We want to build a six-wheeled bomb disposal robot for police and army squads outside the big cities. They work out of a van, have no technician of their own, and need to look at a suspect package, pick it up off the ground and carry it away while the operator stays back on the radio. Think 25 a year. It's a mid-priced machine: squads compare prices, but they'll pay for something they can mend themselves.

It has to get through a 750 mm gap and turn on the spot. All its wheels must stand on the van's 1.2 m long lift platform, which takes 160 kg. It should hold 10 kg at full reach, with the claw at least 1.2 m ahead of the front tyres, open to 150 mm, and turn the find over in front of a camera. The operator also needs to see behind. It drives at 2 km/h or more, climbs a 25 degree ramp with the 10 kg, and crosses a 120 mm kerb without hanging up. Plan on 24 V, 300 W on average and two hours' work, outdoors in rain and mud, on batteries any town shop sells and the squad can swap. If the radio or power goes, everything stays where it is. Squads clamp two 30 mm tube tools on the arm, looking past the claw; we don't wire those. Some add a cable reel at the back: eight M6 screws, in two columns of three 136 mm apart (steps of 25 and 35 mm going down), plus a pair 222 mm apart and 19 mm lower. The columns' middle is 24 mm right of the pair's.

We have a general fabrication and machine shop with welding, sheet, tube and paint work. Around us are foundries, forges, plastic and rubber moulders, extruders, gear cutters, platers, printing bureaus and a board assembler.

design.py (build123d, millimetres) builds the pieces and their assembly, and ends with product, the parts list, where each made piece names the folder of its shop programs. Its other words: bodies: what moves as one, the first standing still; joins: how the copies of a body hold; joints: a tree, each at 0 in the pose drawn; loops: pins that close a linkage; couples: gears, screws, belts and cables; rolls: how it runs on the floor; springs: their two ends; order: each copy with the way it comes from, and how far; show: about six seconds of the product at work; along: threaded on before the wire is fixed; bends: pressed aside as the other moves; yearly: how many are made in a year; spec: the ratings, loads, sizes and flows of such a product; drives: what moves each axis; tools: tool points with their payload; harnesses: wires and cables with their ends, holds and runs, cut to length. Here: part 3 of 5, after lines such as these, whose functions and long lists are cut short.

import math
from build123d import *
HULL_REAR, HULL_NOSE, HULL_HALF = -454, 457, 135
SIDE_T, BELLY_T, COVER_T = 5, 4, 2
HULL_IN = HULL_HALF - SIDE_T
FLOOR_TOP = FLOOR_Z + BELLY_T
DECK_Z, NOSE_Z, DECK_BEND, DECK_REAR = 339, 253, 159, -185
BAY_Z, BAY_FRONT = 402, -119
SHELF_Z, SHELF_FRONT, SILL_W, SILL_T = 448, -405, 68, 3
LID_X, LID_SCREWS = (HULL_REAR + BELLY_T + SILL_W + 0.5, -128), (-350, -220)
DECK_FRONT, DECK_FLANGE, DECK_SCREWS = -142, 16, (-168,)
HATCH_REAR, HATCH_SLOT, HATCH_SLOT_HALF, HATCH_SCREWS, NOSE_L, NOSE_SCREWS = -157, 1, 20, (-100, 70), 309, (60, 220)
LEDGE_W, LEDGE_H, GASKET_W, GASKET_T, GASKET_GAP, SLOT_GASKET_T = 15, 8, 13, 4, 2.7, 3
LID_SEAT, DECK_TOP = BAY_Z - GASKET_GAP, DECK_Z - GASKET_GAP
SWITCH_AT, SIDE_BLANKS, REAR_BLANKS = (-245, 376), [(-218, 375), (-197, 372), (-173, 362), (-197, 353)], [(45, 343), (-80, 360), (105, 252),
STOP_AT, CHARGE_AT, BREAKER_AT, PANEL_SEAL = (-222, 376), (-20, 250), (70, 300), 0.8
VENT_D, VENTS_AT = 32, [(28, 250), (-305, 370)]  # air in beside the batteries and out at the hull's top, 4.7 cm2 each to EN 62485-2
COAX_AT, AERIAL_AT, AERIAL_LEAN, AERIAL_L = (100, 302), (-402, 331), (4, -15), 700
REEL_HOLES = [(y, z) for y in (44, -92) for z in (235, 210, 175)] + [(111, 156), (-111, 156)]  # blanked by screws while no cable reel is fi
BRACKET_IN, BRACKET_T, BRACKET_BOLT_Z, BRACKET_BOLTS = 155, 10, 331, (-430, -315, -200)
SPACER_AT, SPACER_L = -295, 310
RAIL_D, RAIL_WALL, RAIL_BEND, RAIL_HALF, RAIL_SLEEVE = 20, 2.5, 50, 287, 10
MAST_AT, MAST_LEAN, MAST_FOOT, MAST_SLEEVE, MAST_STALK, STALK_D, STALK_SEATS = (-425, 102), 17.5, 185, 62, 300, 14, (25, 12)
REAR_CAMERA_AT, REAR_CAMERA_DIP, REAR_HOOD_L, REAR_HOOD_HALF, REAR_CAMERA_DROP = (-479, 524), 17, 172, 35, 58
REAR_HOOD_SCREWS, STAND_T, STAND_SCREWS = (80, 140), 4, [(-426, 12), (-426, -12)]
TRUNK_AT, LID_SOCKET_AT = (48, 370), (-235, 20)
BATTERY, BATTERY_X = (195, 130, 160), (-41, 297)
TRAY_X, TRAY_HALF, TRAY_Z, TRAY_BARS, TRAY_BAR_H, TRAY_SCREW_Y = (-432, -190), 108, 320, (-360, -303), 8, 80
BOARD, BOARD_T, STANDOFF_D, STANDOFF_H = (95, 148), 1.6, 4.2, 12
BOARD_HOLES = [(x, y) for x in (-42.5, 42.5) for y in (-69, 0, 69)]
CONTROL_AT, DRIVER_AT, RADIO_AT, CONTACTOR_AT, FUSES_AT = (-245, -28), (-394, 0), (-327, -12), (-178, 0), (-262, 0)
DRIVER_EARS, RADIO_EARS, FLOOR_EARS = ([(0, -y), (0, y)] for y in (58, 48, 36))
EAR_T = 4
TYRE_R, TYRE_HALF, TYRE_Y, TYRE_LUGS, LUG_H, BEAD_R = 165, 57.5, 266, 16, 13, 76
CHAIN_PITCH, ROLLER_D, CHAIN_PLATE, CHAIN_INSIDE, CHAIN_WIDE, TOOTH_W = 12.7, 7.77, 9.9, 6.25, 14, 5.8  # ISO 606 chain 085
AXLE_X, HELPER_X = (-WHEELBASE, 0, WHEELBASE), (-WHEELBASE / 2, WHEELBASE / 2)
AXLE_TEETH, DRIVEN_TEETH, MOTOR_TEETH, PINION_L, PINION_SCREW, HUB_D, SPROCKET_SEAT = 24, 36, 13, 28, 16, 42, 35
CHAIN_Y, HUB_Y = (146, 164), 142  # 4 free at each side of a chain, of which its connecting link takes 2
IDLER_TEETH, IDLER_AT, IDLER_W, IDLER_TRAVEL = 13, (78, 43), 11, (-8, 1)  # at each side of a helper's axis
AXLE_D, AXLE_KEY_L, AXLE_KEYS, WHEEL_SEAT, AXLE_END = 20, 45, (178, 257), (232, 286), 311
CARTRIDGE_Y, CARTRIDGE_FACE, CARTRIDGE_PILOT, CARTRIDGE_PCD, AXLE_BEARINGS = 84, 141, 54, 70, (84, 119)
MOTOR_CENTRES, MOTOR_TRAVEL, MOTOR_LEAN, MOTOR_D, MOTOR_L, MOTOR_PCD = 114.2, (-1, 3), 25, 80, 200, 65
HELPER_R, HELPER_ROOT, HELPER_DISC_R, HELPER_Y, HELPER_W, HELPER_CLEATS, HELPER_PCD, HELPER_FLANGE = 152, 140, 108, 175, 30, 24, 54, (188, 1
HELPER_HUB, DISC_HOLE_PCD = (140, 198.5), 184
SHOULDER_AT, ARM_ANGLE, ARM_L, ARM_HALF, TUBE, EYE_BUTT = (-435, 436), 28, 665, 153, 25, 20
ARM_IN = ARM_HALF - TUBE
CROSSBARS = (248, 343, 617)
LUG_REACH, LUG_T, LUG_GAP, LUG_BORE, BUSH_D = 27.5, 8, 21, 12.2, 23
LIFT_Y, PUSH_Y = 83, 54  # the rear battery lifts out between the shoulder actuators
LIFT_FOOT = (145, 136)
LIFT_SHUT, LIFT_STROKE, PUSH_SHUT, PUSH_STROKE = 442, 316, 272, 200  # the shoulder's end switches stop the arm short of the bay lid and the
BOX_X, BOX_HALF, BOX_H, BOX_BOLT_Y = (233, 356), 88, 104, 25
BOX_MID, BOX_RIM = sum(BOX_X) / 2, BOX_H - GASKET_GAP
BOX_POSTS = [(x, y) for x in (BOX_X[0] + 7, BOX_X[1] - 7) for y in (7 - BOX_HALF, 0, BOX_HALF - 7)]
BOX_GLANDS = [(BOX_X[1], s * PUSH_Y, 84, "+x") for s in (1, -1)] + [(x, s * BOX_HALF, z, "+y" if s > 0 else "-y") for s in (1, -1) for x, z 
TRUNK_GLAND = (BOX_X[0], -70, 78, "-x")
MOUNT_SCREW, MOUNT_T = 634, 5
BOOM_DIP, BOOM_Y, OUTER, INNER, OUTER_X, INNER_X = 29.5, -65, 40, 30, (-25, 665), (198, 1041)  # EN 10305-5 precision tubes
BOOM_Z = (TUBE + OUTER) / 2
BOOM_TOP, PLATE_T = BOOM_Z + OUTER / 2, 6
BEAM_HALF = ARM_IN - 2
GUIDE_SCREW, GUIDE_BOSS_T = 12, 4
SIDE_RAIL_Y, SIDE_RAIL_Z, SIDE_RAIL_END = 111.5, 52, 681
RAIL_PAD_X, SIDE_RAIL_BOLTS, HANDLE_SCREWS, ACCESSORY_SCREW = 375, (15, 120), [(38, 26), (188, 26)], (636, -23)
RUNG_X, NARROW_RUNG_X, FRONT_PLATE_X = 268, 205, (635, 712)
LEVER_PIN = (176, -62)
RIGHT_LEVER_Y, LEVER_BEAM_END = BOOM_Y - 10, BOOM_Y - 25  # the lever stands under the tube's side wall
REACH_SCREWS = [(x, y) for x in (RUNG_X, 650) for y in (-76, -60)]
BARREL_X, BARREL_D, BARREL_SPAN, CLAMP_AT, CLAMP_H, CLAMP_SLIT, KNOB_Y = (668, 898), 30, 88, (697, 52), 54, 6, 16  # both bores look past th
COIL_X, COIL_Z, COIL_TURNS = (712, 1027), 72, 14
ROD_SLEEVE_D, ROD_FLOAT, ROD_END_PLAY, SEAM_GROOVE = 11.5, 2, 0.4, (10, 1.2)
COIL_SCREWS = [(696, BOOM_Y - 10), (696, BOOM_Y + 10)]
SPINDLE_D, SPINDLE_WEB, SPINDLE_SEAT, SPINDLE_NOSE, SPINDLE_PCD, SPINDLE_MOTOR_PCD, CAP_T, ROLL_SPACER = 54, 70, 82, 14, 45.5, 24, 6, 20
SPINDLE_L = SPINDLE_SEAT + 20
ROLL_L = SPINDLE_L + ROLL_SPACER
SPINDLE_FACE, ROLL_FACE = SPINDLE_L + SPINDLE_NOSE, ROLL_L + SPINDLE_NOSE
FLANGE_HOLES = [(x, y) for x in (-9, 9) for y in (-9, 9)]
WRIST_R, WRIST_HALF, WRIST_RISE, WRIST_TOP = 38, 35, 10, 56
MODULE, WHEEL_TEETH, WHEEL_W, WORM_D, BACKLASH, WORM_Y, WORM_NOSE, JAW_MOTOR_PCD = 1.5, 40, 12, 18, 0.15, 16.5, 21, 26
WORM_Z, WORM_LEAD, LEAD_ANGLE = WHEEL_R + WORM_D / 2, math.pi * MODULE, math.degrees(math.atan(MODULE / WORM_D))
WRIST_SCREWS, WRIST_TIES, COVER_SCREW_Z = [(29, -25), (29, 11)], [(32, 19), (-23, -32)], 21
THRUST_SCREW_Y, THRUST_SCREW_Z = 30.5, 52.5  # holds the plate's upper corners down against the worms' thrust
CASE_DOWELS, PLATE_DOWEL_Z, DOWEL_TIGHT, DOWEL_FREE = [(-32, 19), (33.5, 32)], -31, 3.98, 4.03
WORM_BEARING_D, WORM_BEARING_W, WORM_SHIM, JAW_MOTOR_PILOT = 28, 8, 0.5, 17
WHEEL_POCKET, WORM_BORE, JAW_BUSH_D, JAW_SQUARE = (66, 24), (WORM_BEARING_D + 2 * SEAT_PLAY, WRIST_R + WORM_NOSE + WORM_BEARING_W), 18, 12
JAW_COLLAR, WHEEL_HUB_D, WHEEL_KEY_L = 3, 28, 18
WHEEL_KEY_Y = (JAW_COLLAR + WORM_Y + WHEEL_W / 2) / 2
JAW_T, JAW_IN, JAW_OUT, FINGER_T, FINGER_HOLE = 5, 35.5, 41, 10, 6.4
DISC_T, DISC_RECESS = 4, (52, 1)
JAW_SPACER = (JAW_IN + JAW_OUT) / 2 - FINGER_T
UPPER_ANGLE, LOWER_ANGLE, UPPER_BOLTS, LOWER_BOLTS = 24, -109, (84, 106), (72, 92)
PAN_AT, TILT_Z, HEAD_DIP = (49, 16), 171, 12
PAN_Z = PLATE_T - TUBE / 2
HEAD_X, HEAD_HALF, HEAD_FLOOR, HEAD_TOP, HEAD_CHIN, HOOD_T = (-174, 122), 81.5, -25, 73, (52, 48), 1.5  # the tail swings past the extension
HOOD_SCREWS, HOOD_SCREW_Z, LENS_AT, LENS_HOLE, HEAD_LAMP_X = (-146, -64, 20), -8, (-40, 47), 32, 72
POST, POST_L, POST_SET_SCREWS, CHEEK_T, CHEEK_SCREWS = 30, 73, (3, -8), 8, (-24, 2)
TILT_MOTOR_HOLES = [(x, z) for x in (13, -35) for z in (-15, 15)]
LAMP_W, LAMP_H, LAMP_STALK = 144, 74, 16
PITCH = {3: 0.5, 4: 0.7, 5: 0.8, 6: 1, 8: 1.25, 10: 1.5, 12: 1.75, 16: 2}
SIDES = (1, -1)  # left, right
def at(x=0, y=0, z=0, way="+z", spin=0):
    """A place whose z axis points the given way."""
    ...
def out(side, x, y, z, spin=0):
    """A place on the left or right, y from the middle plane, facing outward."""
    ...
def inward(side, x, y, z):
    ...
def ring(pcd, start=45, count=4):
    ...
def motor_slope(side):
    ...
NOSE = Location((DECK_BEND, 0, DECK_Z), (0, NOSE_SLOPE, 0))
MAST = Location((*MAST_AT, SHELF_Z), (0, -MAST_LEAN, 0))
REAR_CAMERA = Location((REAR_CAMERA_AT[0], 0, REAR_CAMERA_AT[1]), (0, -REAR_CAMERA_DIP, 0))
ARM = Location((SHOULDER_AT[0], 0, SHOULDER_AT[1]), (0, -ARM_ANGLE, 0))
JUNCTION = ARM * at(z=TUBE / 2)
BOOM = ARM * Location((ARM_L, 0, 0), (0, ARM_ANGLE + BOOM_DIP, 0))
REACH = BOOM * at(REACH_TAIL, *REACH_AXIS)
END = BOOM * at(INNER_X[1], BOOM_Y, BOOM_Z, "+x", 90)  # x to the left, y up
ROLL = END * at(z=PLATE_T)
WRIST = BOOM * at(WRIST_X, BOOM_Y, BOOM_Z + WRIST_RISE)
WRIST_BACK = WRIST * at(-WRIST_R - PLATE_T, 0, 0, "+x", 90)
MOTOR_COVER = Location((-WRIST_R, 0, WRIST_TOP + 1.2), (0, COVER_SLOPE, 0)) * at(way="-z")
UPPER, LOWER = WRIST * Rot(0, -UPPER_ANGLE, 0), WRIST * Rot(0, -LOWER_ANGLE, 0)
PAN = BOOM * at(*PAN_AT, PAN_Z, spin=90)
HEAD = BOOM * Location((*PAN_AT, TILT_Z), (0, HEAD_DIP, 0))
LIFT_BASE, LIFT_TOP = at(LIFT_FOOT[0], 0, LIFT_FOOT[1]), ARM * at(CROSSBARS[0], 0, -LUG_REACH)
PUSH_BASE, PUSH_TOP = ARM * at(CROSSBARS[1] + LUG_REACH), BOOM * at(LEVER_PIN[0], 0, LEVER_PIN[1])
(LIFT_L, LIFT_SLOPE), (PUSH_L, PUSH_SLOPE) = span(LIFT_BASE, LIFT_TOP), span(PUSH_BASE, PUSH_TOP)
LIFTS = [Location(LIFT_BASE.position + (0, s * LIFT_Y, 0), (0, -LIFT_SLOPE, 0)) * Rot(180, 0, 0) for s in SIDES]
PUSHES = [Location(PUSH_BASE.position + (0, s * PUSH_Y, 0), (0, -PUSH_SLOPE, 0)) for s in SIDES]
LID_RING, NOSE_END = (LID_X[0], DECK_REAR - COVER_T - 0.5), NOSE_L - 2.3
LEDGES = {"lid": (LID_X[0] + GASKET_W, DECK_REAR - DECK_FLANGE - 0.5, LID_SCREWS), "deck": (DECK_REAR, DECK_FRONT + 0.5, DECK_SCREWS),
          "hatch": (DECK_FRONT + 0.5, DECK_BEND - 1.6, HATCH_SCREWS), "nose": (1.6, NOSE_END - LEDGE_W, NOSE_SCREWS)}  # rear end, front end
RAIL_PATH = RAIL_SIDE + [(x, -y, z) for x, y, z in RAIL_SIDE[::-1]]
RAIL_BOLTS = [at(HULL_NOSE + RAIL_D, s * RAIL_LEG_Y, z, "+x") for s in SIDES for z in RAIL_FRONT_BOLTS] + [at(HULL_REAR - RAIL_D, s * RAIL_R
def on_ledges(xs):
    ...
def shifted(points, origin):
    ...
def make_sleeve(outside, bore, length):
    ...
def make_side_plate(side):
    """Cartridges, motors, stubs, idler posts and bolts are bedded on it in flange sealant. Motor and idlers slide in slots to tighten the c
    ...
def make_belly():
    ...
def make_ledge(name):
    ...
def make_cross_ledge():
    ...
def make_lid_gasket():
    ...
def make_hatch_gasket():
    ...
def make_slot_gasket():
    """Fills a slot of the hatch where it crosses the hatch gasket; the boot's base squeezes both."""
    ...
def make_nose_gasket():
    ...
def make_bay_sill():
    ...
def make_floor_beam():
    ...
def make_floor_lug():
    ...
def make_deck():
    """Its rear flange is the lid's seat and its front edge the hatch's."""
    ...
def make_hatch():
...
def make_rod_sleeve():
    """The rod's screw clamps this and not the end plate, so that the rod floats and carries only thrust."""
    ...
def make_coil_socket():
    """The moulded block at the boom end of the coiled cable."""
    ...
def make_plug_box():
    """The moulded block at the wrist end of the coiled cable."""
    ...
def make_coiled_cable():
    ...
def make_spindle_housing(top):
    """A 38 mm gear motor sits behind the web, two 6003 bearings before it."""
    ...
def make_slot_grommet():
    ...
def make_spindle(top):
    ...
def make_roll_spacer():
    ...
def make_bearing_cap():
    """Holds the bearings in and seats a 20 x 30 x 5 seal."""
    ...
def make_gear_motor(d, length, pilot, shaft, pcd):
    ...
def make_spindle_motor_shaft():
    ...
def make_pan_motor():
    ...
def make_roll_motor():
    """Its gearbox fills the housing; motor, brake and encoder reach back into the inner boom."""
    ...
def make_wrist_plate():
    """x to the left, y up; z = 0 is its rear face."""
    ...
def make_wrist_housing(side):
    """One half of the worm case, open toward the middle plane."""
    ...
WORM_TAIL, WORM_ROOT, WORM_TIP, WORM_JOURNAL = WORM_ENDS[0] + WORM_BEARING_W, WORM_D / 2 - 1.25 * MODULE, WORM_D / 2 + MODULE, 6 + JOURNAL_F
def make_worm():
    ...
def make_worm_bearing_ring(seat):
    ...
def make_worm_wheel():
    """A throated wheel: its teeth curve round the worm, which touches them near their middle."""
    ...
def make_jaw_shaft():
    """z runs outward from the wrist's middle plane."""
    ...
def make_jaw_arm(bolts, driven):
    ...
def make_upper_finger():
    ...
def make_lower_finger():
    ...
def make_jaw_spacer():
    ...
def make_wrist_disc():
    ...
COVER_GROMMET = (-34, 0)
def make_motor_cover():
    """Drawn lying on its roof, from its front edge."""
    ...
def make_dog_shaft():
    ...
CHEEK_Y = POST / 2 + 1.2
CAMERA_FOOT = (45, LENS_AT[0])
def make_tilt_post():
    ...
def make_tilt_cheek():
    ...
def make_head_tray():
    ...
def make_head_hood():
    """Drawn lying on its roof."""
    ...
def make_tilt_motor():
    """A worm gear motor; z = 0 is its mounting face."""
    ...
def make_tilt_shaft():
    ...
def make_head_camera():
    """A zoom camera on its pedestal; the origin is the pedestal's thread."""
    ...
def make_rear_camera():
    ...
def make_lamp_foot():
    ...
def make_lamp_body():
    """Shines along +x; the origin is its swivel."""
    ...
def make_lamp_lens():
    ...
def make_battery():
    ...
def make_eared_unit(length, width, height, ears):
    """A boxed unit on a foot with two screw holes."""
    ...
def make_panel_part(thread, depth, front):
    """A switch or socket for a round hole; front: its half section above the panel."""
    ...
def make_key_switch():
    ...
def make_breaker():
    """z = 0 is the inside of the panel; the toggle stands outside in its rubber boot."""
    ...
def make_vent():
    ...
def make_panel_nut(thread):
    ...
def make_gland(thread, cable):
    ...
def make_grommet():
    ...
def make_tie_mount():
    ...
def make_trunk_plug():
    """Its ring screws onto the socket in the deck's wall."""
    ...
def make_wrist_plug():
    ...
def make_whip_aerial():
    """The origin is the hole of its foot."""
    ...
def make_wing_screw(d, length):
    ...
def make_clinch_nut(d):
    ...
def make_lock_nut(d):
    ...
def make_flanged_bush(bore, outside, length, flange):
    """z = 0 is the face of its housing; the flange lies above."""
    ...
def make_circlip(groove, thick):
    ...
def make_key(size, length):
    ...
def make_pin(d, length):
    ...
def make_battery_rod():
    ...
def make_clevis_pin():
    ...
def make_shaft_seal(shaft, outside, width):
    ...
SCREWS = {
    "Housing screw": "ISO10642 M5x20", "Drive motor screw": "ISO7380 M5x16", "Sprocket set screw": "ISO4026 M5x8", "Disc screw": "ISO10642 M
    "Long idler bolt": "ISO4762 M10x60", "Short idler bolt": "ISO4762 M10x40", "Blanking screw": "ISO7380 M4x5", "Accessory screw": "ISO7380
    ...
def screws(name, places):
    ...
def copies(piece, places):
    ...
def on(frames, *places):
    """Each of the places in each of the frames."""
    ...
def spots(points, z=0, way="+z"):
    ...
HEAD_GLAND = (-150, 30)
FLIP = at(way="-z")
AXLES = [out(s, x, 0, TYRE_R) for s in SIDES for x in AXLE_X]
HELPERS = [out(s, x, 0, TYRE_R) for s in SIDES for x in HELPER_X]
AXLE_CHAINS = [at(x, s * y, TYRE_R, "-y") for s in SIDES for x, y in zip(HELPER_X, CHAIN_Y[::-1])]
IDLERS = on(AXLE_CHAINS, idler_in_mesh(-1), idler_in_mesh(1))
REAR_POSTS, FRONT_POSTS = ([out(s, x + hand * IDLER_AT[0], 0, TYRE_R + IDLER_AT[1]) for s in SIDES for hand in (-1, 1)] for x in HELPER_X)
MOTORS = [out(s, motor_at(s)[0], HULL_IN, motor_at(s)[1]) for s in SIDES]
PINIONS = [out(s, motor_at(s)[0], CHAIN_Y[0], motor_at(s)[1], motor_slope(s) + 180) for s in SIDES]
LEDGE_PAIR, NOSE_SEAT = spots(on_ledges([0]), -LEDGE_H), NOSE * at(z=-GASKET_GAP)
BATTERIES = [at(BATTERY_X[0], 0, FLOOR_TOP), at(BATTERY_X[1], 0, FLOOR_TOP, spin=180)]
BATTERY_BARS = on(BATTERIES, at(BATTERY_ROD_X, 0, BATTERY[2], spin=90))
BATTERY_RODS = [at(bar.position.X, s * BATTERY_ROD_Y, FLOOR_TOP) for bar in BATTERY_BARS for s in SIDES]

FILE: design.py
TIE_MOUNTS = [inward(1, -90, HULL_IN, BREAKER_AT[1]), BOOM * Location((290, BOOM_Y + OUTER / 2, BOOM_Z - 3), (0, -65, 0)) * at(way="+y")]
DRIVER, RADIO = (at(*p, TRAY_Z + COVER_T) for p in (DRIVER_AT, RADIO_AT))
CONTACTOR, FUSES = (at(*p, FLOOR_TOP) for p in (CONTACTOR_AT, FUSES_AT))
BREAKER, VENTS = out(1, BREAKER_AT[0], HULL_IN, BREAKER_AT[1]), [out(1, x, HULL_HALF, z) for x, z in VENTS_AT]
BOARD_SEATS = [at(*CONTROL_AT, TRAY_Z), JUNCTION * at(BOX_MID)]
STOP_BUTTON, KEY_SWITCH = (out(s, x, HULL_HALF + PANEL_SEAL, z) for s, (x, z) in zip(SIDES, (STOP_AT, SWITCH_AT)))
CHARGE_SOCKET, COAX_SOCKET = out(1, CHARGE_AT[0], HULL_HALF + PANEL_SEAL, CHARGE_AT[1]), at(HULL_REAR, *COAX_AT, "-x")
TRUNK_SOCKET, LID_SOCKET = at(DECK_REAR + COVER_T, *TRUNK_AT, "+x"), at(*LID_SOCKET_AT, BAY_Z + COVER_T)
AERIAL = at(AERIAL_AT[0], BRACKET_IN + BRACKET_T, AERIAL_AT[1])
GLANDS = [JUNCTION * at(*g) for g in BOX_GLANDS] + [HEAD * at(*HEAD_GLAND, HEAD_FLOOR, "-z")]
FORKS = [(LIFT_BASE * Rot(0, -90, 0), LIFT_Y), (LIFT_TOP * Rot(0, 90, 0), LIFT_Y), (PUSH_BASE, PUSH_Y), (PUSH_TOP * Rot(0, 180, 0), PUSH_Y)]
LUGS = [f * at(0, s * y + k * (LUG_GAP + LUG_T) / 2 + LUG_T / 2, 0, "-y") for f, y in FORKS for s in SIDES for k in SIDES]
CLEVIS_PINS = [f * inward(s, 0, y - LUG_GAP / 2 - LUG_T, 0) for f, y in FORKS for s in SIDES]
HANDLE_SEATS = [BOOM * at(x, BOOM_Y, BOOM_TOP + z, "-y") for x, z in HANDLE_SCREWS]
CLAMP = BOOM * at(*CLAMP_AT, BOOM_TOP + PLATE_T)
BARRELS = [CLAMP * at(BARREL_X[0] - CLAMP_AT[0], s * BARREL_SPAN / 2, CLAMP_H / 2, "+x") for s in SIDES]
SPINDLES, SPINDLE_TOPS = [ROLL, PAN], [ROLL * at(z=ROLL_L), PAN * at(z=SPINDLE_L)]
SPINDLE_BEARINGS = [place for unit, top in zip(SPINDLES, SPINDLE_TOPS) for place in (top * at(z=-10), unit * at(z=SPINDLE_SEAT))]
JAW_SHAFTS = [UPPER * out(-1, 0, 0, 0), LOWER * out(1, 0, 0, 0)]
JAW_MOTORS = [WRIST_BACK * at(s * WORM_Y, WORM_Z) for s in (-1, 1)]
WORM_SEATS = [WRIST * at(0, s * WORM_Y, WORM_Z, "+x") for s in (-1, 1)]
WORM_BEARINGS = on(WORM_SEATS, at(z=WORM_NOSE), at(z=WORM_TAIL, way="-z"))
WORMS = [seat * at(spin=angle * WHEEL_TEETH) for seat, angle in zip(WORM_SEATS, (UPPER_ANGLE, LOWER_ANGLE))]
FINGER_BOLTS = [shaft * at(x) for shaft, bolts in zip(JAW_SHAFTS, (UPPER_BOLTS, LOWER_BOLTS)) for x in bolts]
LAMP_FEET = [REAR_CAMERA * at(62, spin=180), HEAD * at(HEAD_LAMP_X, 0, HEAD_TOP)]
LAMPS = [foot * Location((0, 0, LAMP_STALK), (0, tip, 0)) for foot, tip in zip(LAMP_FEET, (-9, 0))]
STALK_Z = MAST_FOOT + MAST_SLEEVE - STALK_SEATS[0]

if __name__ == "__main__":
    assembly = Compound(children=[
        Location() * make_belly(),  # Belly
        at(0, HULL_HALF, 0, "-y") * make_side_plate(1),  # Left side plate
        at(0, -HULL_IN, 0, "-y") * make_side_plate(-1),  # Right side plate
        *copies(make_ledge("lid"), on([at(z=LID_SEAT)], *LEDGE_PAIR)),  # Lid ledge
        *copies(make_ledge("deck"), on([at(z=DECK_TOP - COVER_T)], *LEDGE_PAIR)),  # Deck ledge
        *copies(make_ledge("hatch"), on([at(z=DECK_TOP)], *LEDGE_PAIR)),  # Hatch ledge
        *copies(make_ledge("nose"), on([NOSE_SEAT], *LEDGE_PAIR)),  # Nose ledge
        *copies(make_cross_ledge(), [at(LEDGES["lid"][0] - LEDGE_W / 2, 0, LID_SEAT - LEDGE_H, spin=90), NOSE_SEAT * at(NOSE_END - LEDGE_W / 2, 0, -LEDGE_H, spin=90)]),  # Cross ledge
        *copies(make_tray_bar(), [at(x, 0, TRAY_Z - TRAY_BAR_H, spin=90) for x in TRAY_BARS]),  # Tray bar
        at(z=LID_SEAT) * make_bay_sill(),  # Bay sill
        at(LIFT_FOOT[0], 0, FLOOR_TOP, spin=90) * make_floor_beam(),  # Floor beam
        *copies(make_floor_lug(), LUGS[:4]),  # Floor lug
        Location() * make_deck(),  # Deck
        at(z=BAY_Z) * make_bay_lid(),  # Bay lid
        Location() * make_hatch(),  # Hatch
        at(z=BAY_Z - GASKET_T) * make_lid_gasket(),  # Lid gasket
        at(z=DECK_Z - GASKET_T) * make_hatch_gasket(),  # Hatch gasket
        *copies(make_slot_gasket(), [at(HATCH_REAR + 1 + GASKET_W / 2, s * LIFT_Y, DECK_Z) for s in SIDES]),  # Slot gasket
        NOSE * at(z=-GASKET_T) * make_nose_gasket(),  # Nose gasket
        *screws("Deck screw", spots(on_ledges(DECK_SCREWS), DECK_TOP)),  # Deck screw
        *screws("Cover screw", spots(on_ledges(LID_SCREWS), BAY_Z + COVER_T) + on([NOSE], *spots(on_ledges(NOSE_SCREWS[:1]), COVER_T))),  # Cover screw
        *copies(make_wing_screw(5, 12), spots(on_ledges(HATCH_SCREWS), DECK_Z + COVER_T) + on([NOSE], *spots(on_ledges(NOSE_SCREWS[1:]), COVER_T))),  # Wing screw
        *copies(make_boot(), [at(0, s * LIFT_Y, DECK_Z + COVER_T) for s in SIDES]),  # Boot
        *copies(make_sleeve(18, 6.4, 1.6), [at(HULL_REAR, y, z, "-x") for y, z in REEL_HOLES]),  # Reel washer
        *screws("Reel screw", [at(HULL_REAR - 1.6, y, z, "-x") for y, z in REEL_HOLES]),  # Reel screw
        *screws("Blanking screw", [out(-1, x, HULL_HALF, z) for x, z in SIDE_BLANKS] + [at(HULL_REAR, y, z, "-x") for y, z in REAR_BLANKS]),  # Blanking screw
        *copies(make_vent(), VENTS),  # Vent
        *copies(make_panel_nut(VENT_D), on(VENTS, at(z=-SIDE_T - 3))),  # Vent nut
        *copies(make_bracket_spacer(), [out(s, SPACER_AT, HULL_HALF, BRACKET_BOLT_Z) for s in SIDES]),  # Bracket spacer
        *copies(make_shoulder_bracket(), [at(0, y, 0, "-y") for y in (BRACKET_IN + BRACKET_T, -BRACKET_IN)]),  # Shoulder bracket
        *screws("Bracket bolt", [out(s, x, BRACKET_IN + BRACKET_T, BRACKET_BOLT_Z) for s in SIDES for x in BRACKET_BOLTS]),  # Bracket bolt
        *copies(make_lock_nut(8), [inward(s, x, HULL_IN, BRACKET_BOLT_Z) for s in SIDES for x in BRACKET_BOLTS]),  # Bracket nut
        Location() * make_guard_rail(),  # Guard rail
        *copies(make_rail_sleeve(), on(RAIL_BOLTS, FLIP)),  # Rail sleeve
        *copies(make_rail_plug(), [at(*RAIL_PATH[0]), at(*RAIL_PATH[-1])]),  # Rail plug
        *screws("Rail bolt", RAIL_BOLTS),  # Rail bolt
        *copies(make_lock_nut(6), on(RAIL_BOLTS, at(z=-RAIL_D - BELLY_T, way="-z"))),  # Rail nut
        MAST * make_mast_foot(),  # Mast foot
        at(*MAST_AT, LID_SEAT + SILL_T) * make_mast_spacer(),  # Mast spacer
        *screws("Mast screw", [at(*MAST_AT, LID_SEAT, "-z")]),  # Mast screw
        MAST * at(z=MAST_FOOT) * make_mast_sleeve(),  # Mast sleeve
        MAST * at(z=STALK_Z) * make_mast_stalk(),  # Mast stalk
        MAST * at(z=STALK_Z + MAST_STALK - STALK_SEATS[1], spin=30) * make_mast_head(),  # Mast head
        MAST * at(z=STALK_Z + MAST_STALK + 11, spin=30) * make_tether_hook(),  # Tether hook
        Location() * make_camera_stand(),  # Camera stand
        *screws("Stand screw", spots(STAND_SCREWS, SHELF_Z + STAND_T)),  # Stand screw
        *copies(make_lock_nut(5), spots(STAND_SCREWS, SHELF_Z - BELLY_T, "-z")),  # Stand nut
        REAR_CAMERA * make_rear_camera(),  # Rear camera
        REAR_CAMERA * FLIP * make_rear_hood(),  # Rear hood
        AERIAL * make_whip_aerial(),  # Whip aerial
        *screws("Aerial screw", [AERIAL * at(0, 3, 0, "+y")]),  # Aerial screw

        *copies(make_axle_housing(), AXLES),  # Axle housing
        *screws("Housing screw", on(AXLES, *spots(ring(CARTRIDGE_PCD), CARTRIDGE_FACE))),  # Housing screw
        *copies(make_lock_nut(5), on(AXLES, *spots(ring(CARTRIDGE_PCD), HULL_IN, "-z"))),  # Housing nut
        *copies(make_sleeve(47, 28.7, 14), on(AXLES, *[at(z=y) for y in AXLE_BEARINGS])),  # Axle bearing outer ring
        *copies(make_sleeve(28.6, 20, 14), on(AXLES, *[at(z=y) for y in AXLE_BEARINGS])),  # Axle bearing inner ring
        *copies(make_axle_spacer(), on(AXLES, at(z=AXLE_BEARINGS[0] + 14))),  # Axle spacer
        *copies(make_shaft_seal(25, 47, 7), on(AXLES, at(z=CARTRIDGE_FACE - 7.5))),  # Axle seal
        *copies(make_axle(), AXLES),  # Axle
        *copies(make_circlip(19, 1.2), on(AXLES, at(z=CARTRIDGE_Y - 1.2)) + on(HELPERS, at(z=HELPER_HUB[1] + 1.75))),  # Axle circlip
        *copies(make_key(6, AXLE_KEY_L), on(AXLES, *[at(AXLE_D / 2 - 3.5, 0, y) for y in AXLE_KEYS])),  # Axle key
        *copies(make_sprocket(DRIVEN_TEETH, SPROCKET_SEAT + 0.1, TOOTH_W), on(AXLES[::3], at(z=CHAIN_Y[0]))),  # Driven sprocket
        *copies(make_sprocket(AXLE_TEETH, SPROCKET_SEAT + 0.1, TOOTH_W), [AXLES[k + a] * at(z=CHAIN_Y[c]) for k in (0, 3) for a, c in ((0, 1), (1, 0), (1, 1))]),  # Axle sprocket
        *copies(make_sprocket(AXLE_TEETH, SPROCKET_SEAT + 0.1, TOOTH_W), on(AXLES[2::3], at(z=CHAIN_Y[0]))),  # Front sprocket
        *copies(make_sprocket_hub(), AXLES),  # Sprocket hub
        *copies(make_rim(), on(AXLES, at(z=TYRE_Y))),  # Rim
        *copies(make_tyre(), [at(x, s * TYRE_Y, TYRE_R, "+y") for s in SIDES for x in AXLE_X]),  # Tyre
        *copies(make_sleeve(30, 17, 3), on(AXLES, at(z=WHEEL_SEAT[1])) + on(HELPERS, at(z=HULL_IN - 3))),  # Axle washer
        *copies(make_lock_nut(16), on(AXLES, at(z=WHEEL_SEAT[1] + 3)) + on(HELPERS, at(z=HULL_IN - 3, way="-z"))),  # Axle nut
        *copies(make_helper_stub(), HELPERS),  # Helper stub

        *copies(make_helper_hub(), HELPERS),  # Helper hub
        *copies(make_flanged_bush(20, BUSH_D, 11.5, 30), on(HELPERS, at(z=HELPER_HUB[0], way="-z"), at(z=HELPER_HUB[1]))),  # Helper bush
        *copies(make_sprocket(AXLE_TEETH, SPROCKET_SEAT + 0.1, TOOTH_W), [helper * at(z=CHAIN_Y[1 - k % 2]) for k, helper in enumerate(HELPERS)]),  # Helper sprocket
        *copies(make_helper_disc(), HELPERS),  # Helper disc
        *screws("Disc screw", on(HELPERS, *spots(ring(HELPER_PCD, 90, 3), HELPER_Y + HELPER_W))),  # Disc screw
        *copies(make_helper_tread(), on(HELPERS, at(z=HELPER_Y))),  # Helper tread
        *copies(make_drive_motor(), MOTORS),  # Drive motor
        *screws("Drive motor screw", on(MOTORS, *spots(ring(MOTOR_PCD), SIDE_T))),  # Drive motor screw
        *copies(make_keyed_shaft(16, HULL_IN - 20 - CHAIN_Y[0], 25, 5, 10, 25), PINIONS),  # Drive motor shaft
        *copies(make_sprocket(MOTOR_TEETH, 16, PINION_L, 37, (5, 10.3), set_screw=True), PINIONS),  # Motor sprocket
        *screws("Sprocket set screw", on(PINIONS, at(18, 0, PINION_SCREW, "+x"))),  # Sprocket set screw
        *copies(make_chain(MOTOR_CHAIN), [out(s, AXLE_X[0], CHAIN_Y[0], TYRE_R, motor_slope(s)) for s in SIDES]),  # Motor chain
        *copies(make_chain(AXLE_CHAIN), AXLE_CHAINS),  # Axle chain
        *copies(make_sprocket(IDLER_TEETH, 17.1, TOOTH_W), IDLERS),  # Idler sprocket
        *copies(make_sleeve(17, 10, IDLER_W), on(IDLERS, at(z=-IDLER_W / 2))),  # Idler inner ring
        *copies(make_idler_post(1), on(REAR_POSTS, at(z=HULL_HALF))),  # Long idler post
        *copies(make_idler_post(0), on(FRONT_POSTS, at(z=HULL_HALF))),  # Short idler post
        *screws("Long idler bolt", on(REAR_POSTS, at(z=CHAIN_Y[1] + IDLER_W / 2))),  # Long idler bolt
        *screws("Short idler bolt", on(FRONT_POSTS, at(z=CHAIN_Y[0] + IDLER_W / 2))),  # Short idler bolt
        *copies(make_sleeve(30, 10.5, 2.5), on(REAR_POSTS + FRONT_POSTS, at(z=HULL_IN, way="-z"))),  # Idler washer
        *copies(make_lock_nut(10), on(REAR_POSTS + FRONT_POSTS, at(z=HULL_IN - 2.5, way="-z"))),  # Idler nut

        *copies(make_battery(), BATTERIES),  # Battery
        *copies(make_battery_frame(), BATTERIES),  # Battery frame
        *copies(make_battery_rod(), on(BATTERY_RODS, at(z=176))),  # Battery rod
        *copies(make_battery_bar(), BATTERY_BARS),  # Battery bar
        *copies(make_lock_nut(6), on(BATTERY_RODS, at(z=BATTERY[2] + 6))),  # Battery nut
        *copies(make_tie_mount(), TIE_MOUNTS),  # Tie mount
        at(z=TRAY_Z) * make_electronics_tray(),  # Electronics tray
        *copies(make_clinch_nut(4), spots(shifted(DRIVER_EARS, DRIVER_AT) + shifted(RADIO_EARS, RADIO_AT), TRAY_Z, "-z")),  # Tray nut
        *screws("Tray screw", [at(x, s * TRAY_SCREW_Y, TRAY_Z + COVER_T) for x in TRAY_BARS for s in SIDES]),  # Tray screw
        DRIVER * make_eared_unit(70, 100, 30, DRIVER_EARS),  # Drive controller
        RADIO * make_eared_unit(50, 82, 22, RADIO_EARS),  # Radio
        CONTACTOR * make_eared_unit(42, 56, 55, FLOOR_EARS),  # Contactor
        BREAKER * make_breaker(),  # Circuit breaker
        FUSES * make_eared_unit(70, 100, 24, DRIVER_EARS),  # Fuse block
        *screws("Unit screw", on([DRIVER], *spots(DRIVER_EARS, EAR_T)) + on([RADIO], *spots(RADIO_EARS, EAR_T)) + on([CONTACTOR], *spots(FLOOR_EARS, EAR_T)) + on([FUSES], *spots(DRIVER_EARS, EAR_T))),  # Unit screw
        *copies(make_sleeve(STANDOFF_D, 3, STANDOFF_H), on(BOARD_SEATS, *spots(BOARD_HOLES))),  # Standoff
        BOARD_SEATS[0] * at(z=STANDOFF_H) * make_board(),  # Control board
        BOARD_SEATS[1] * at(z=STANDOFF_H) * make_board(),  # Arm board
        *screws("Board screw", on(BOARD_SEATS, *spots(BOARD_HOLES, STANDOFF_H + BOARD_T))),  # Board screw
        KEY_SWITCH * make_key_switch(),  # Key switch
        STOP_BUTTON * make_panel_part(22, 36, [(14.5, 0), (14.5, 24), (9, 24), (9, 34), (20, 34), (20, 48, 8), (0, 48)]),  # Emergency stop button
        CHARGE_SOCKET * make_panel_part(22, 24, [(14, 0), (14, 3), (11, 3), (11, 12, 2), (0, 12)]),  # Charging socket
        *copies(make_sleeve(28, 22, 1), on([KEY_SWITCH, STOP_BUTTON, CHARGE_SOCKET], at(z=-(1 + PANEL_SEAL) / 2)) + [BREAKER * at(z=SIDE_T - (1 - PANEL_SEAL) / 2)]),  # Panel seal
        TRUNK_SOCKET * make_panel_part(22, 14, [(15, 0), (15, 3), (10, 3), (10, 12), (0, 12)]),  # Trunk socket
        TRUNK_SOCKET * make_trunk_plug(),  # Trunk plug
        *copies(make_panel_nut(22), on([KEY_SWITCH, STOP_BUTTON, CHARGE_SOCKET], at(z=-PANEL_SEAL - SIDE_T - 3)) + [TRUNK_SOCKET * at(z=-COVER_T - 3), BREAKER * at(z=SIDE_T + PANEL_SEAL)]),  # Panel nut
        LID_SOCKET * make_panel_part(12, 12, [(9, 0), (9, 3), (6, 3), (6, 10), (0, 10)]),  # Camera socket
        COAX_SOCKET * make_panel_part(12, 12, [(9, 0), (9, 3), (5, 3), (5, 12), (0, 12)]),  # Aerial socket
        *copies(make_panel_nut(12), on(GLANDS + [LID_SOCKET], at(z=-COVER_T - 3)) + [COAX_SOCKET * at(z=-BELLY_T - 3)]),  # Gland nut

        ARM * at(EYE_BUTT, ARM_IN + TUBE / 2, 0, "+x") * make_arm_bar(1),  # Left arm bar
        ARM * at(EYE_BUTT, -ARM_IN - TUBE / 2, 0, "+x") * make_arm_bar(-1),  # Right arm bar
        *copies(make_crossbar(), [ARM * at(x, ARM_IN, 0, "-y") for x in CROSSBARS]),  # Crossbar
        *copies(make_arm_eye(12), [ARM * out(s, 0, ARM_IN, 0, 180) for s in SIDES]),  # Shoulder eye
        *copies(make_arm_eye(BUSH_D), [ARM * out(s, ARM_L, ARM_IN, 0) for s in SIDES]),  # Elbow eye
        *copies(make_clevis_lug(), LUGS[4:12]),  # Clevis lug
        *copies(make_clevis_lug(), LUGS[12:]),  # Lever lug
        *copies(make_arm_post(), [ARM * out(-1, x, ARM_HALF - 11, TUBE / 2 + 29, 90) for x in CROSSBARS[:2]]),  # Arm post
        *copies(make_flanged_bush(20, BUSH_D, 11.5, 30), [ARM * inward(s, 0, BRACKET_IN, 0) for s in SIDES]),  # Shoulder bush
        *copies(make_shoulder_pin(), [ARM * out(s, 0, ARM_HALF, 0) for s in SIDES]),  # Shoulder pin
        *copies(make_flanged_bush(20, BUSH_D, 11.5, 30), [ARM * p for s in SIDES for p in (out(s, ARM_L, ARM_HALF, 0), inward(s, ARM_L, ARM_IN, 0))]),  # Elbow bush
        *copies(make_elbow_pin(), [BOOM * out(s, 0, BEAM_HALF, 0) for s in SIDES]),  # Elbow pin
        ARM * out(-1, 0, ARM_HALF, 0) * make_accessory_plate(),  # Accessory plate
        ARM * out(-1, 629, ARM_HALF + MOUNT_T, -47) * make_accessory_socket(),  # Accessory socket
        ARM * out(-1, MOUNT_SCREW, ARM_HALF + MOUNT_T, 0, 90) * make_wing_screw(6, 30),  # Mount screw
        JUNCTION * make_junction_box(),  # Junction box
        *copies(make_lid_post(), on([JUNCTION], *spots(BOX_POSTS, BOX_H - 12))),  # Lid post
        JUNCTION * at(z=BOX_H) * make_junction_lid(),  # Junction lid
        JUNCTION * at(z=BOX_H - GASKET_T) * make_junction_gasket(),  # Junction gasket
        *screws("Lid screw", on([JUNCTION], *spots(BOX_POSTS, BOX_H + COVER_T))),  # Lid screw
        *screws("Box bolt", [JUNCTION * at(x, s * BOX_BOLT_Y, COVER_T) for x in CROSSBARS[:2] for s in SIDES]),  # Box bolt
        *copies(make_lock_nut(5), [JUNCTION * at(x, s * BOX_BOLT_Y, -TUBE, "-z") for x in CROSSBARS[:2] for s in SIDES]),  # Box nut
        *copies(make_gland(12, 6.2), GLANDS),  # Cable gland
        JUNCTION * at(*TRUNK_GLAND) * make_gland(20, 13.2),  # Trunk gland
        JUNCTION * at(*TRUNK_GLAND) * at(z=-COVER_T - 3) * make_panel_nut(20),  # Trunk gland nut
        LIFTS[0] * make_actuator_case(),  # Left shoulder actuator case
        LIFTS[1] * make_actuator_case(-1),  # Right shoulder actuator case
        *copies(make_actuator_motor(), [lift * pancake_seat(s) for lift, s in zip(LIFTS, SIDES)]),  # Shoulder actuator motor
        *copies(make_actuator_tube(LIFT_SHUT, LIFT_STROKE), LIFTS),  # Shoulder actuator tube
        *copies(make_actuator_wiper(), on(LIFTS, wiper_seat(LIFT_SHUT))),  # Shoulder actuator wiper
        *copies(make_actuator_rod(LIFT_SHUT), on(LIFTS, at(LIFT_L - LIFT_SHUT))),  # Shoulder actuator rod
        *copies(make_actuator_case(), PUSHES),  # Elbow actuator case
        *copies(make_actuator_motor(), on(PUSHES, pancake_seat())),  # Elbow actuator motor
        *copies(make_actuator_tube(PUSH_SHUT, PUSH_STROKE), PUSHES),  # Elbow actuator tube
        *copies(make_actuator_wiper(), on(PUSHES, wiper_seat(PUSH_SHUT))),  # Elbow actuator wiper
        *copies(make_actuator_rod(PUSH_SHUT), on(PUSHES, at(PUSH_L - PUSH_SHUT))),  # Elbow actuator rod
        *copies(make_clevis_pin(), CLEVIS_PINS),  # Clevis pin
        *copies(make_circlip(11.5, 1), on(CLEVIS_PINS, at(z=-LUG_GAP - 2 * LUG_T - 1.35))),  # Clevis circlip

        BOOM * at(way="-y") * make_elbow_beam(),  # Elbow beam
        BOOM * at(OUTER_X[0], BOOM_Y, BOOM_Z, "+x") * make_outer_boom(),  # Outer boom
        BOOM * at(-TUBE / 2, SIDE_RAIL_Y, SIDE_RAIL_Z, "+x") * make_side_rail(),  # Side rail
        BOOM * at(0, SIDE_RAIL_Y, TUBE / 2) * make_rail_post(),  # Rail post
        BOOM * at(RAIL_PAD_X, RUNG_Y[1], SIDE_RAIL_Z, "-y") * make_rail_pad(),  # Rail pad
        *screws("Accessory bolt", [BOOM * at(x, RUNG_Y[1], SIDE_RAIL_Z, "-y") for x in SIDE_RAIL_BOLTS]),  # Accessory bolt
        *copies(make_lock_nut(8), [BOOM * at(x, RUNG_Y[1] + TUBE, SIDE_RAIL_Z, "+y") for x in SIDE_RAIL_BOLTS]),  # Accessory nut
        BOOM * at(z=BOOM_TOP) * make_rung(),  # Rung
        BOOM * at(NARROW_RUNG_X, sum(RUNG_Y) / 2, BOOM_TOP, spin=90) * make_narrow_rung(),  # Narrow rung
        BOOM * at(z=BOOM_TOP) * make_front_plate(),  # Front plate
        BOOM * at(0, RIGHT_LEVER_Y, 0, "-y") * make_right_lever(),  # Right lever
        BOOM * at(0, SIDE_RAIL_Y + PLATE_T / 2, 0, "-y") * make_left_lever(),  # Left lever
        BOOM * at(LEVER_X, LEVER_BEAM_END, LEVER_PIN[1], "+y") * make_lever_beam(),  # Lever beam
        BOOM * at(*PAN_AT, -TUBE / 2) * make_pan_platform(),  # Pan platform
        BOOM * at(0, BOOM_Y + 8, BOOM_TOP, "-y") * make_boom_handle(),  # Boom handle
        *copies(make_sleeve(18, 6.4, 1.6), HANDLE_SEATS),  # Accessory washer
        *screws("Accessory screw", on(HANDLE_SEATS, at(z=1.6)) + [ARM * out(-1, ACCESSORY_SCREW[0], ARM_HALF + MOUNT_T, ACCESSORY_SCREW[1])]),  # Accessory screw
        *copies(make_cable_tube(), [BOOM * at(335, BOOM_Y + s * 10.5, BOOM_TOP + 10, "+x") for s in SIDES]),  # Cable tube
        *copies(make_accessory_barrel(), BARRELS),  # Accessory barrel
        *copies(make_barrel_cap(), BARRELS),  # Barrel cap
        CLAMP * make_barrel_clamp(),  # Barrel clamp
        *screws("Clamp screw", on([CLAMP], *spots(KNOBS, -PLATE_T, "-z"))),  # Clamp screw
        *copies(make_clamp_knob(), on([CLAMP], *spots(KNOBS, CLAMP_H))),  # Clamp knob
        MOUTH * make_boom_guide(),  # Boom guide
        *copies(make_guide_boss(), on([MOUTH], *GUIDE_FACES)),  # Guide boss
        *screws("Guide screw", [MOUTH * face * at(z=GUIDE_BOSS_T) for face in GUIDE_FACES]),  # Guide screw
        BOOM * at(INNER_X[0], BOOM_Y, BOOM_Z, "+x") * make_inner_boom(),  # Inner boom
        BOOM * at(INNER_X[0], BOOM_Y, BOOM_Z, "+x") * make_boom_slider(),  # Boom slider
        BOOM * at(INNER_X[0] + 12, BOOM_Y - INNER / 2, BOOM_Z, "+y") * make_sleeve(6, 3.6, INNER),  # Slider pin
        END * make_end_plate(),  # End plate
        REACH * make_actuator_case(),  # Extension actuator case
        REACH * pancake_seat() * make_actuator_motor(),  # Extension actuator motor
        REACH * make_extension_tube(),  # Extension actuator tube
        REACH * make_extension_rod(),  # Extension actuator rod
        *screws("Extension screw", on([BOOM], *spots(REACH_SCREWS, BOOM_TOP + PLATE_T + 5))),  # Extension screw
        END * at(*ROD_EAR) * make_rod_sleeve(),  # Rod sleeve
        END * at(*ROD_EAR, PLATE_T + ROD_END_PLAY) * make_sleeve(24, 8.4, 2),  # Rod washer
        *screws("Rod screw", [END * at(*ROD_EAR, PLATE_T + ROD_END_PLAY + 2)]),  # Rod screw
        BOOM * at(z=BOOM_TOP + PLATE_T) * make_coil_socket(),  # Coil socket
        *screws("Socket screw", on([BOOM], *spots(COIL_SCREWS, BOOM_TOP + PLATE_T + 25))),  # Socket screw
        BOOM * at(COIL_X[0], BOOM_Y, COIL_Z, "+x", 180) * make_coiled_cable(),  # Coiled cable
        ROLL * make_plug_box(),  # Plug box
        ROLL * WRIST_SOCKET * make_wrist_plug(),  # Wrist plug
        *screws("Plug box screw", on([END], *spots(PLUG_BOX_SCREWS, 0, "-z"))),  # Plug box screw

        ROLL * make_spindle_housing(ROLL_L),  # Roll spindle housing
        PAN * make_spindle_housing(SPINDLE_L),  # Spindle housing
        *copies(make_slot_grommet(), SPINDLES),  # Slot grommet
        *screws("Spindle screw", on(SPINDLES, *spots(ring(SPINDLE_PCD, 0), -PLATE_T, "-z"))),  # Spindle screw
        ROLL * at(z=SPINDLE_WEB) * make_roll_motor(),  # Roll motor
        ROLL * at(z=SPINDLE_WEB) * make_spindle_motor_shaft(),  # Roll motor shaft
        PAN * at(z=SPINDLE_WEB) * make_pan_motor(),  # Pan motor
        PAN * at(z=SPINDLE_WEB) * make_spindle_motor_shaft(),  # Pan motor shaft
        *screws("Spindle motor screw", on(SPINDLES, *spots(ring(SPINDLE_MOTOR_PCD), SPINDLE_WEB + 4))),  # Spindle motor screw
        ROLL * make_spindle(ROLL_L),  # Roll spindle
        ROLL * at(z=SPINDLE_SEAT + 10) * make_roll_spacer(),  # Roll spacer
        PAN * make_spindle(SPINDLE_L),  # Spindle
        *copies(make_sleeve(35, 22.9, 10), SPINDLE_BEARINGS),  # Spindle bearing outer ring
        *copies(make_sleeve(22.8, 17, 10), SPINDLE_BEARINGS),  # Spindle bearing inner ring
        *copies(make_circlip(16.2, 1), on(SPINDLES, at(z=SPINDLE_SEAT - 1))),  # Spindle circlip
        *copies(make_bearing_cap(), SPINDLE_TOPS),  # Bearing cap
        *copies(make_shaft_seal(20, 30, 5), on(SPINDLE_TOPS, at(z=0.5))),  # Spindle seal
        *screws("Cap screw", on(SPINDLE_TOPS, *spots(ring(SPINDLE_PCD, 0), CAP_T))),  # Cap screw

        WRIST_BACK * make_wrist_plate(),  # Wrist plate
        *screws("Flange screw", on([ROLL], *spots(FLANGE_HOLES, ROLL_FACE + PLATE_T))),  # Flange screw
        *copies(make_gear_motor(32, 64, JAW_MOTOR_PILOT - 0.04, 8, JAW_MOTOR_PCD), JAW_MOTORS),  # Jaw motor
        *copies(make_dog_shaft(), on(WORMS, at(z=-WRIST_R - PLATE_T))),  # Jaw motor shaft
        *screws("Jaw motor screw", on(JAW_MOTORS, *spots(ring(JAW_MOTOR_PCD), PLATE_T))),  # Jaw motor screw
        WRIST * make_wrist_housing(-1),  # Right wrist housing
        WRIST * make_wrist_housing(1),  # Left wrist housing
        *screws("Wrist screw", [WRIST_BACK * at(s * y, z, 0, "-z") for s in SIDES for y, z in WRIST_SCREWS]),  # Wrist screw
        *screws("Thrust screw", [WRIST_BACK * at(s * THRUST_SCREW_Y, THRUST_SCREW_Z, 0, "-z") for s in SIDES]),  # Thrust screw
        *screws("Wrist tie screw", [WRIST * out(-1, x, WRIST_HALF - 5, z) for x, z in WRIST_TIES]),  # Wrist tie screw
        *copies(make_worm(), WORMS),  # Worm
        *copies(make_worm_bearing_ring(WORM_BEARING_D), WORM_BEARINGS),  # Worm bearing outer ring
        *copies(make_worm_bearing_ring(12), WORM_BEARINGS),  # Worm bearing inner ring
        *copies(make_sleeve(WORM_BEARING_D - 0.1, 20, WORM_SHIM), on(WORM_SEATS, at(z=-WRIST_R))),  # Worm shim
        *copies(make_pin(4, 10), [WRIST * at(x, -5, z, "+y") for x, z in CASE_DOWELS] + [WRIST_BACK * at(s * WORM_Y, PLATE_DOWEL_Z, 1) for s in (-1, 1)]),  # Wrist dowel
        *copies(make_worm_wheel(), on(JAW_SHAFTS, at(z=WORM_Y))),  # Worm wheel
        *copies(make_jaw_shaft(), JAW_SHAFTS),  # Jaw shaft
        *copies(make_key(5, WHEEL_KEY_L), on(JAW_SHAFTS, at(5, 0, WHEEL_KEY_Y))),  # Wheel key
        JAW_SHAFTS[0] * at(z=-8) * make_pin(6, 16),  # Pilot pin
        *copies(make_flanged_bush(16, JAW_BUSH_D, 12, 24), [WRIST * inward(s, 0, WHEEL_POCKET[1], 0) for s in (-1, 1)]),  # Wrist bush
        JAW_SHAFTS[0] * at(z=JAW_IN) * make_jaw_arm(UPPER_BOLTS, True),  # Upper drive arm
        JAW_SHAFTS[0] * at(z=-JAW_OUT - JAW_T) * make_jaw_arm(UPPER_BOLTS, False),  # Upper idle arm
        JAW_SHAFTS[1] * at(z=JAW_IN) * make_jaw_arm(LOWER_BOLTS, True),  # Lower drive arm
        JAW_SHAFTS[1] * at(z=-JAW_OUT - JAW_T) * make_jaw_arm(LOWER_BOLTS, False),  # Lower idle arm
        *copies(make_upper_finger(), [UPPER * at(0, JAW_OUT - JAW_SPACER - k * FINGER_T, 0, "-y") for k in (0, 1)]),  # Upper finger
        *copies(make_lower_finger(), [LOWER * at(0, y, 0, "-y") for y in (JAW_IN, FINGER_T - JAW_OUT)]),  # Lower finger
        *copies(make_jaw_spacer(), on(FINGER_BOLTS[:2], at(z=JAW_IN - JAW_SPACER), at(z=-JAW_OUT))),  # Jaw spacer
        *copies(make_jaw_spacer(), on(FINGER_BOLTS[2:], at(z=JAW_IN - FINGER_T - JAW_SPACER), at(z=FINGER_T - JAW_OUT))),  # Jaw spacer
        *screws("Finger bolt", on(FINGER_BOLTS, at(z=JAW_IN + JAW_T))),  # Finger bolt
        *copies(make_lock_nut(6), on(FINGER_BOLTS, at(z=-JAW_OUT - JAW_T, way="-z"))),  # Finger nut
        *copies(make_wrist_disc(), on(JAW_SHAFTS, at(z=JAW_OUT + JAW_T + 0.5))),  # Wrist disc
        *screws("Shaft screw", on(JAW_SHAFTS, at(z=JAW_OUT + JAW_T + 0.5 + DISC_T - DISC_RECESS[1]))),  # Shaft screw
        WRIST * MOTOR_COVER * make_motor_cover(),  # Motor cover
        WRIST * MOTOR_COVER * at(*COVER_GROMMET) * make_grommet(),  # Grommet

        BOOM * at(*PAN_AT, PAN_Z + SPINDLE_FACE) * make_tilt_post(),  # Tilt post
        *screws("Post screw", on([PAN], *spots(FLANGE_HOLES, SPINDLE_FACE + POST_L))),  # Post screw
        *screws("Post set screw", [BOOM * at(PAN_AT[0], PAN_AT[1] + y, TILT_Z + 10 + seat) for y, seat in zip(POST_SET_SCREWS, (3, 4))]),  # Post set screw
        HEAD * out(-1, 0, 2, 0) * make_pin(8, 24),  # Tilt pin
        *copies(make_tilt_cheek(), [HEAD * at(0, y, 0, "-y") for y in (CHEEK_Y + CHEEK_T, -CHEEK_Y)]),  # Tilt cheek
        *copies(make_flanged_bush(8.04, 10, 7.5, 15), [HEAD * inward(s, 0, CHEEK_Y, 0) for s in SIDES]),  # Tilt bush
        HEAD * inward(1, 0, CHEEK_Y + CHEEK_T, 0) * make_tilt_motor(),  # Tilt motor
        BOOM * at(*PAN_AT, TILT_Z) * inward(1, 0, CHEEK_Y + CHEEK_T, 0) * make_tilt_shaft(),  # Tilt motor shaft
        *screws("Tilt motor screw", [HEAD * inward(1, x, CHEEK_Y, z) for x, z in TILT_MOTOR_HOLES]),  # Tilt motor screw
        HEAD * at(z=HEAD_FLOOR) * make_head_tray(),  # Head tray
        *copies(make_clinch_nut(3), [HEAD * inward(s, x, HEAD_HALF - HOOD_T - COVER_T, HOOD_SCREW_Z) for s in SIDES for x in HOOD_SCREWS]),  # Hood nut
        *screws("Cheek screw", [HEAD * at(x, s * (CHEEK_Y + CHEEK_T / 2), HEAD_FLOOR, "-z") for s in SIDES for x in CHEEK_SCREWS]),  # Cheek screw
        HEAD * at(*CAMERA_FOOT, HEAD_FLOOR + COVER_T) * make_head_camera(),  # Head camera
        *screws("Camera screw", [REAR_CAMERA * at(115, 0, -REAR_CAMERA_DROP - STAND_T, "-z"), HEAD * at(*CAMERA_FOOT, HEAD_FLOOR, "-z")]),  # Camera screw
        HEAD * at(z=HEAD_TOP, way="-z") * make_head_hood(),  # Head hood
        HEAD * at(HEAD_X[1] - HOOD_T, *LENS_AT, "-x") * make_pin(42, 2),  # Camera window
        *screws("Hood screw", [REAR_CAMERA * out(s, x, REAR_HOOD_HALF, -40) for s in SIDES for x in REAR_HOOD_SCREWS]),  # Hood screw
        *screws("Hood screw", [HEAD * out(s, x, HEAD_HALF, HOOD_SCREW_Z) for s in SIDES for x in HOOD_SCREWS]),  # Hood screw
        *screws("Hood screw", [WRIST * out(s, -WRIST_R - PLATE_T / 2, WRIST_HALF, COVER_SCREW_Z) for s in SIDES]),  # Hood screw
        *copies(make_lamp_foot(), LAMP_FEET),  # Lamp foot

        *copies(make_lamp_body(), LAMPS),  # Lamp body
        *copies(make_lamp_lens(), LAMPS),  # Lamp lens
        *copies(make_lock_nut(8), on(LAMP_FEET, at(z=-HOOD_T, way="-z"))),  # Lamp nut
    ])


# ---------------------------------------------------------------- pieces
ALU, ALU_SHEET, STEEL, STRONG, SHAFT, STAINLESS = "aluminium 6061-T6", "aluminium 5052-H32", "mild steel S235", "structural steel S355", "steel C45", "stainless steel 304"
ALLOY = "alloy steel 42CrMo4"  # bought as quenched and tempered bar
BLUE, BLACK, WHITE, ANODISED = "#10234f paint", "black paint", "#e2e2e6 paint", "black anodised"
MADE = {
    (ALU_SHEET, BLUE): "Belly, Left side plate, Right side plate, Floor lug, Bay sill, Bay lid, Junction box, Junction lid",
    (ALU, BLUE): "Lid ledge, Deck ledge, Hatch ledge, Nose ledge, Cross ledge, Tray bar, Floor beam, Battery frame, Bracket spacer, Shoulder bracket, Lid post",
    (ALU_SHEET, "polished aluminium"): "Deck, Hatch",
    (ALU_SHEET, "aluminium"): "Electronics tray",
    (ALU_SHEET, WHITE): "Rear hood, Head hood, Head tray",
    (ALU_SHEET, ANODISED): "Motor cover",
    (ALU, "aluminium"): "Axle housing, Helper disc, Battery bar, Mast spacer, Mast foot, Mast sleeve, Mast stalk, Mast head, Tilt cheek, Jaw spacer",
    (ALU, ANODISED): "Accessory barrel, Barrel cap, Barrel clamp, Spindle housing, Roll spindle housing, Bearing cap, Wrist plate, Right wrist housing, Left wrist housing, Wrist disc, Tilt post",
    (STAINLESS, "stainless steel"): "Guard rail, Rail sleeve, Tether hook, Upper finger, Lower finger, Spindle",
    (SHAFT, "zinc steel"): "Helper stub, Axle spacer, Roll spacer, Long idler post, Short idler post, Rod sleeve",
    (ALLOY, "zinc steel"): "Axle",
    (ALLOY, "nickel-plated"): "Shoulder pin, Elbow pin, Roll spindle",
    (ALLOY, "blackened steel"): "Jaw shaft",
    ("case-hardening steel 16MnCr5", "polished steel"): "Worm",
    (STRONG, "zinc steel"): "Helper hub, Sprocket hub",
    (STRONG, BLUE): "Left arm bar, Right arm bar, Crossbar, Shoulder eye, Elbow eye, Clevis lug, Arm post, Camera stand",
    (STRONG, BLACK): "Elbow beam, Outer boom, Inner boom, Side rail, Rail post, Rail pad, Rung, Narrow rung, Front plate, Right lever, Left lever, Lever beam, Lever lug, "
                     "Pan platform, Boom handle, Cable tube, Guide boss, End plate, Accessory plate, Accessory socket, Upper drive arm, Upper idle arm, Lower drive arm, Lower idle arm",
    ("acetal (POM)", "black plastic"): "Boom guide, Boom slider",
    ("rubber NR", "black rubber"): "Helper tread",
    ("foam", "black foam"): "Lid gasket, Hatch gasket, Slot gasket, Nose gasket, Junction gasket",
    ("FR4", "green"): "Control board, Arm board",
}
pieces = {name: {"folder": name.lower().replace(" ", "_"), "material": material, "finish": finish} for (material, finish), names in MADE.items() for name in names.split(", ")}
pieces["Lever lug"]["folder"] = "clevis_lug"
pieces |= {name: {"bought": size} for name, size in SCREWS.items()}
pieces |= {f"{name} nut": {"bought": f"ISO7040 M{d}"} for name, d in (("Bracket", 8), ("Rail", 6), ("Axle", 16), ("Battery", 6), ("Box", 5), ("Stand", 5), ("Finger", 6), ("Lamp", 8),
                                                                         ("Housing", 5), ("Idler", 10), ("Accessory", 8))}
pieces |= {f"{name} bearing {part} ring": {"bought": f"BEARING {size}"} for name, size in (("Axle", 6204), ("Spindle", 6003)) for part in ("inner", "outer")}
pieces |= {"Axle washer": {"bought": "ISO7089 M16"}, "Battery rod": {"bought": "ROD M6x175"}, "Standoff": {"bought": f"STANDOFF M3x{STANDOFF_H}"},
           "Pilot pin": {"bought": "ISO2338 6x16"}, "Wrist dowel": {"bought": "ISO2338 4x10"}, "Tilt pin": {"bought": "ISO2338 8x24"}, "Tray nut": {"bought": "CLINCH M4"}, "Hood nut": {"bought": "CLINCH M3"}}


def xyz(place):
    return [round(v, 3) for v in place.position]


def way(place):
    return [round(v, 6) for v in place.z_axis.direction]


def threads(d, places, depth, male=False, pitch=None):
    return [{"male": male, "d": d, "pitch": pitch or PITCH[d], "from": xyz(p), "to": xyz(p * at(z=-depth))} for p in places]


def buy(unit, *parts):
    """One bought unit; each part is (name, material, finish, grams) and, if it has any, its threads."""
    for name, material, finish, grams, *tapped_holes in parts:
        pieces[name] = {"bought": unit, "material": material, "finish": finish, "grams": grams} | ({"threads": tapped_holes[0]} if tapped_holes else {})


def panel_thread(d, length=11):
    return threads(d, [at()], length, True, 1.5)


buy("pneumatic drive wheel 13 x 5.00-6, chevron tread, keyed bore 20, 135 kg", ("Rim", STEEL, "#e8e6ea paint", 1200), ("Tyre", "rubber", "black rubber", 2000))
buy("radial shaft seal 25 x 47 x 7, NBR", ("Axle seal", "rubber NBR", "black rubber", 16))
buy("radial shaft seal 20 x 30 x 5, NBR", ("Spindle seal", "rubber NBR", "black rubber", 4))
buy("parallel key DIN 6885 A 6 x 6 x 45", ("Axle key", SHAFT, "steel", 12))
buy("throated worm wheel, module 1.5, 40 teeth, CuSn12Ni, for a right-hand single-start worm of 18, bore 16, keyway 5", ("Worm wheel", "phosphor bronze", "bronze", 310))
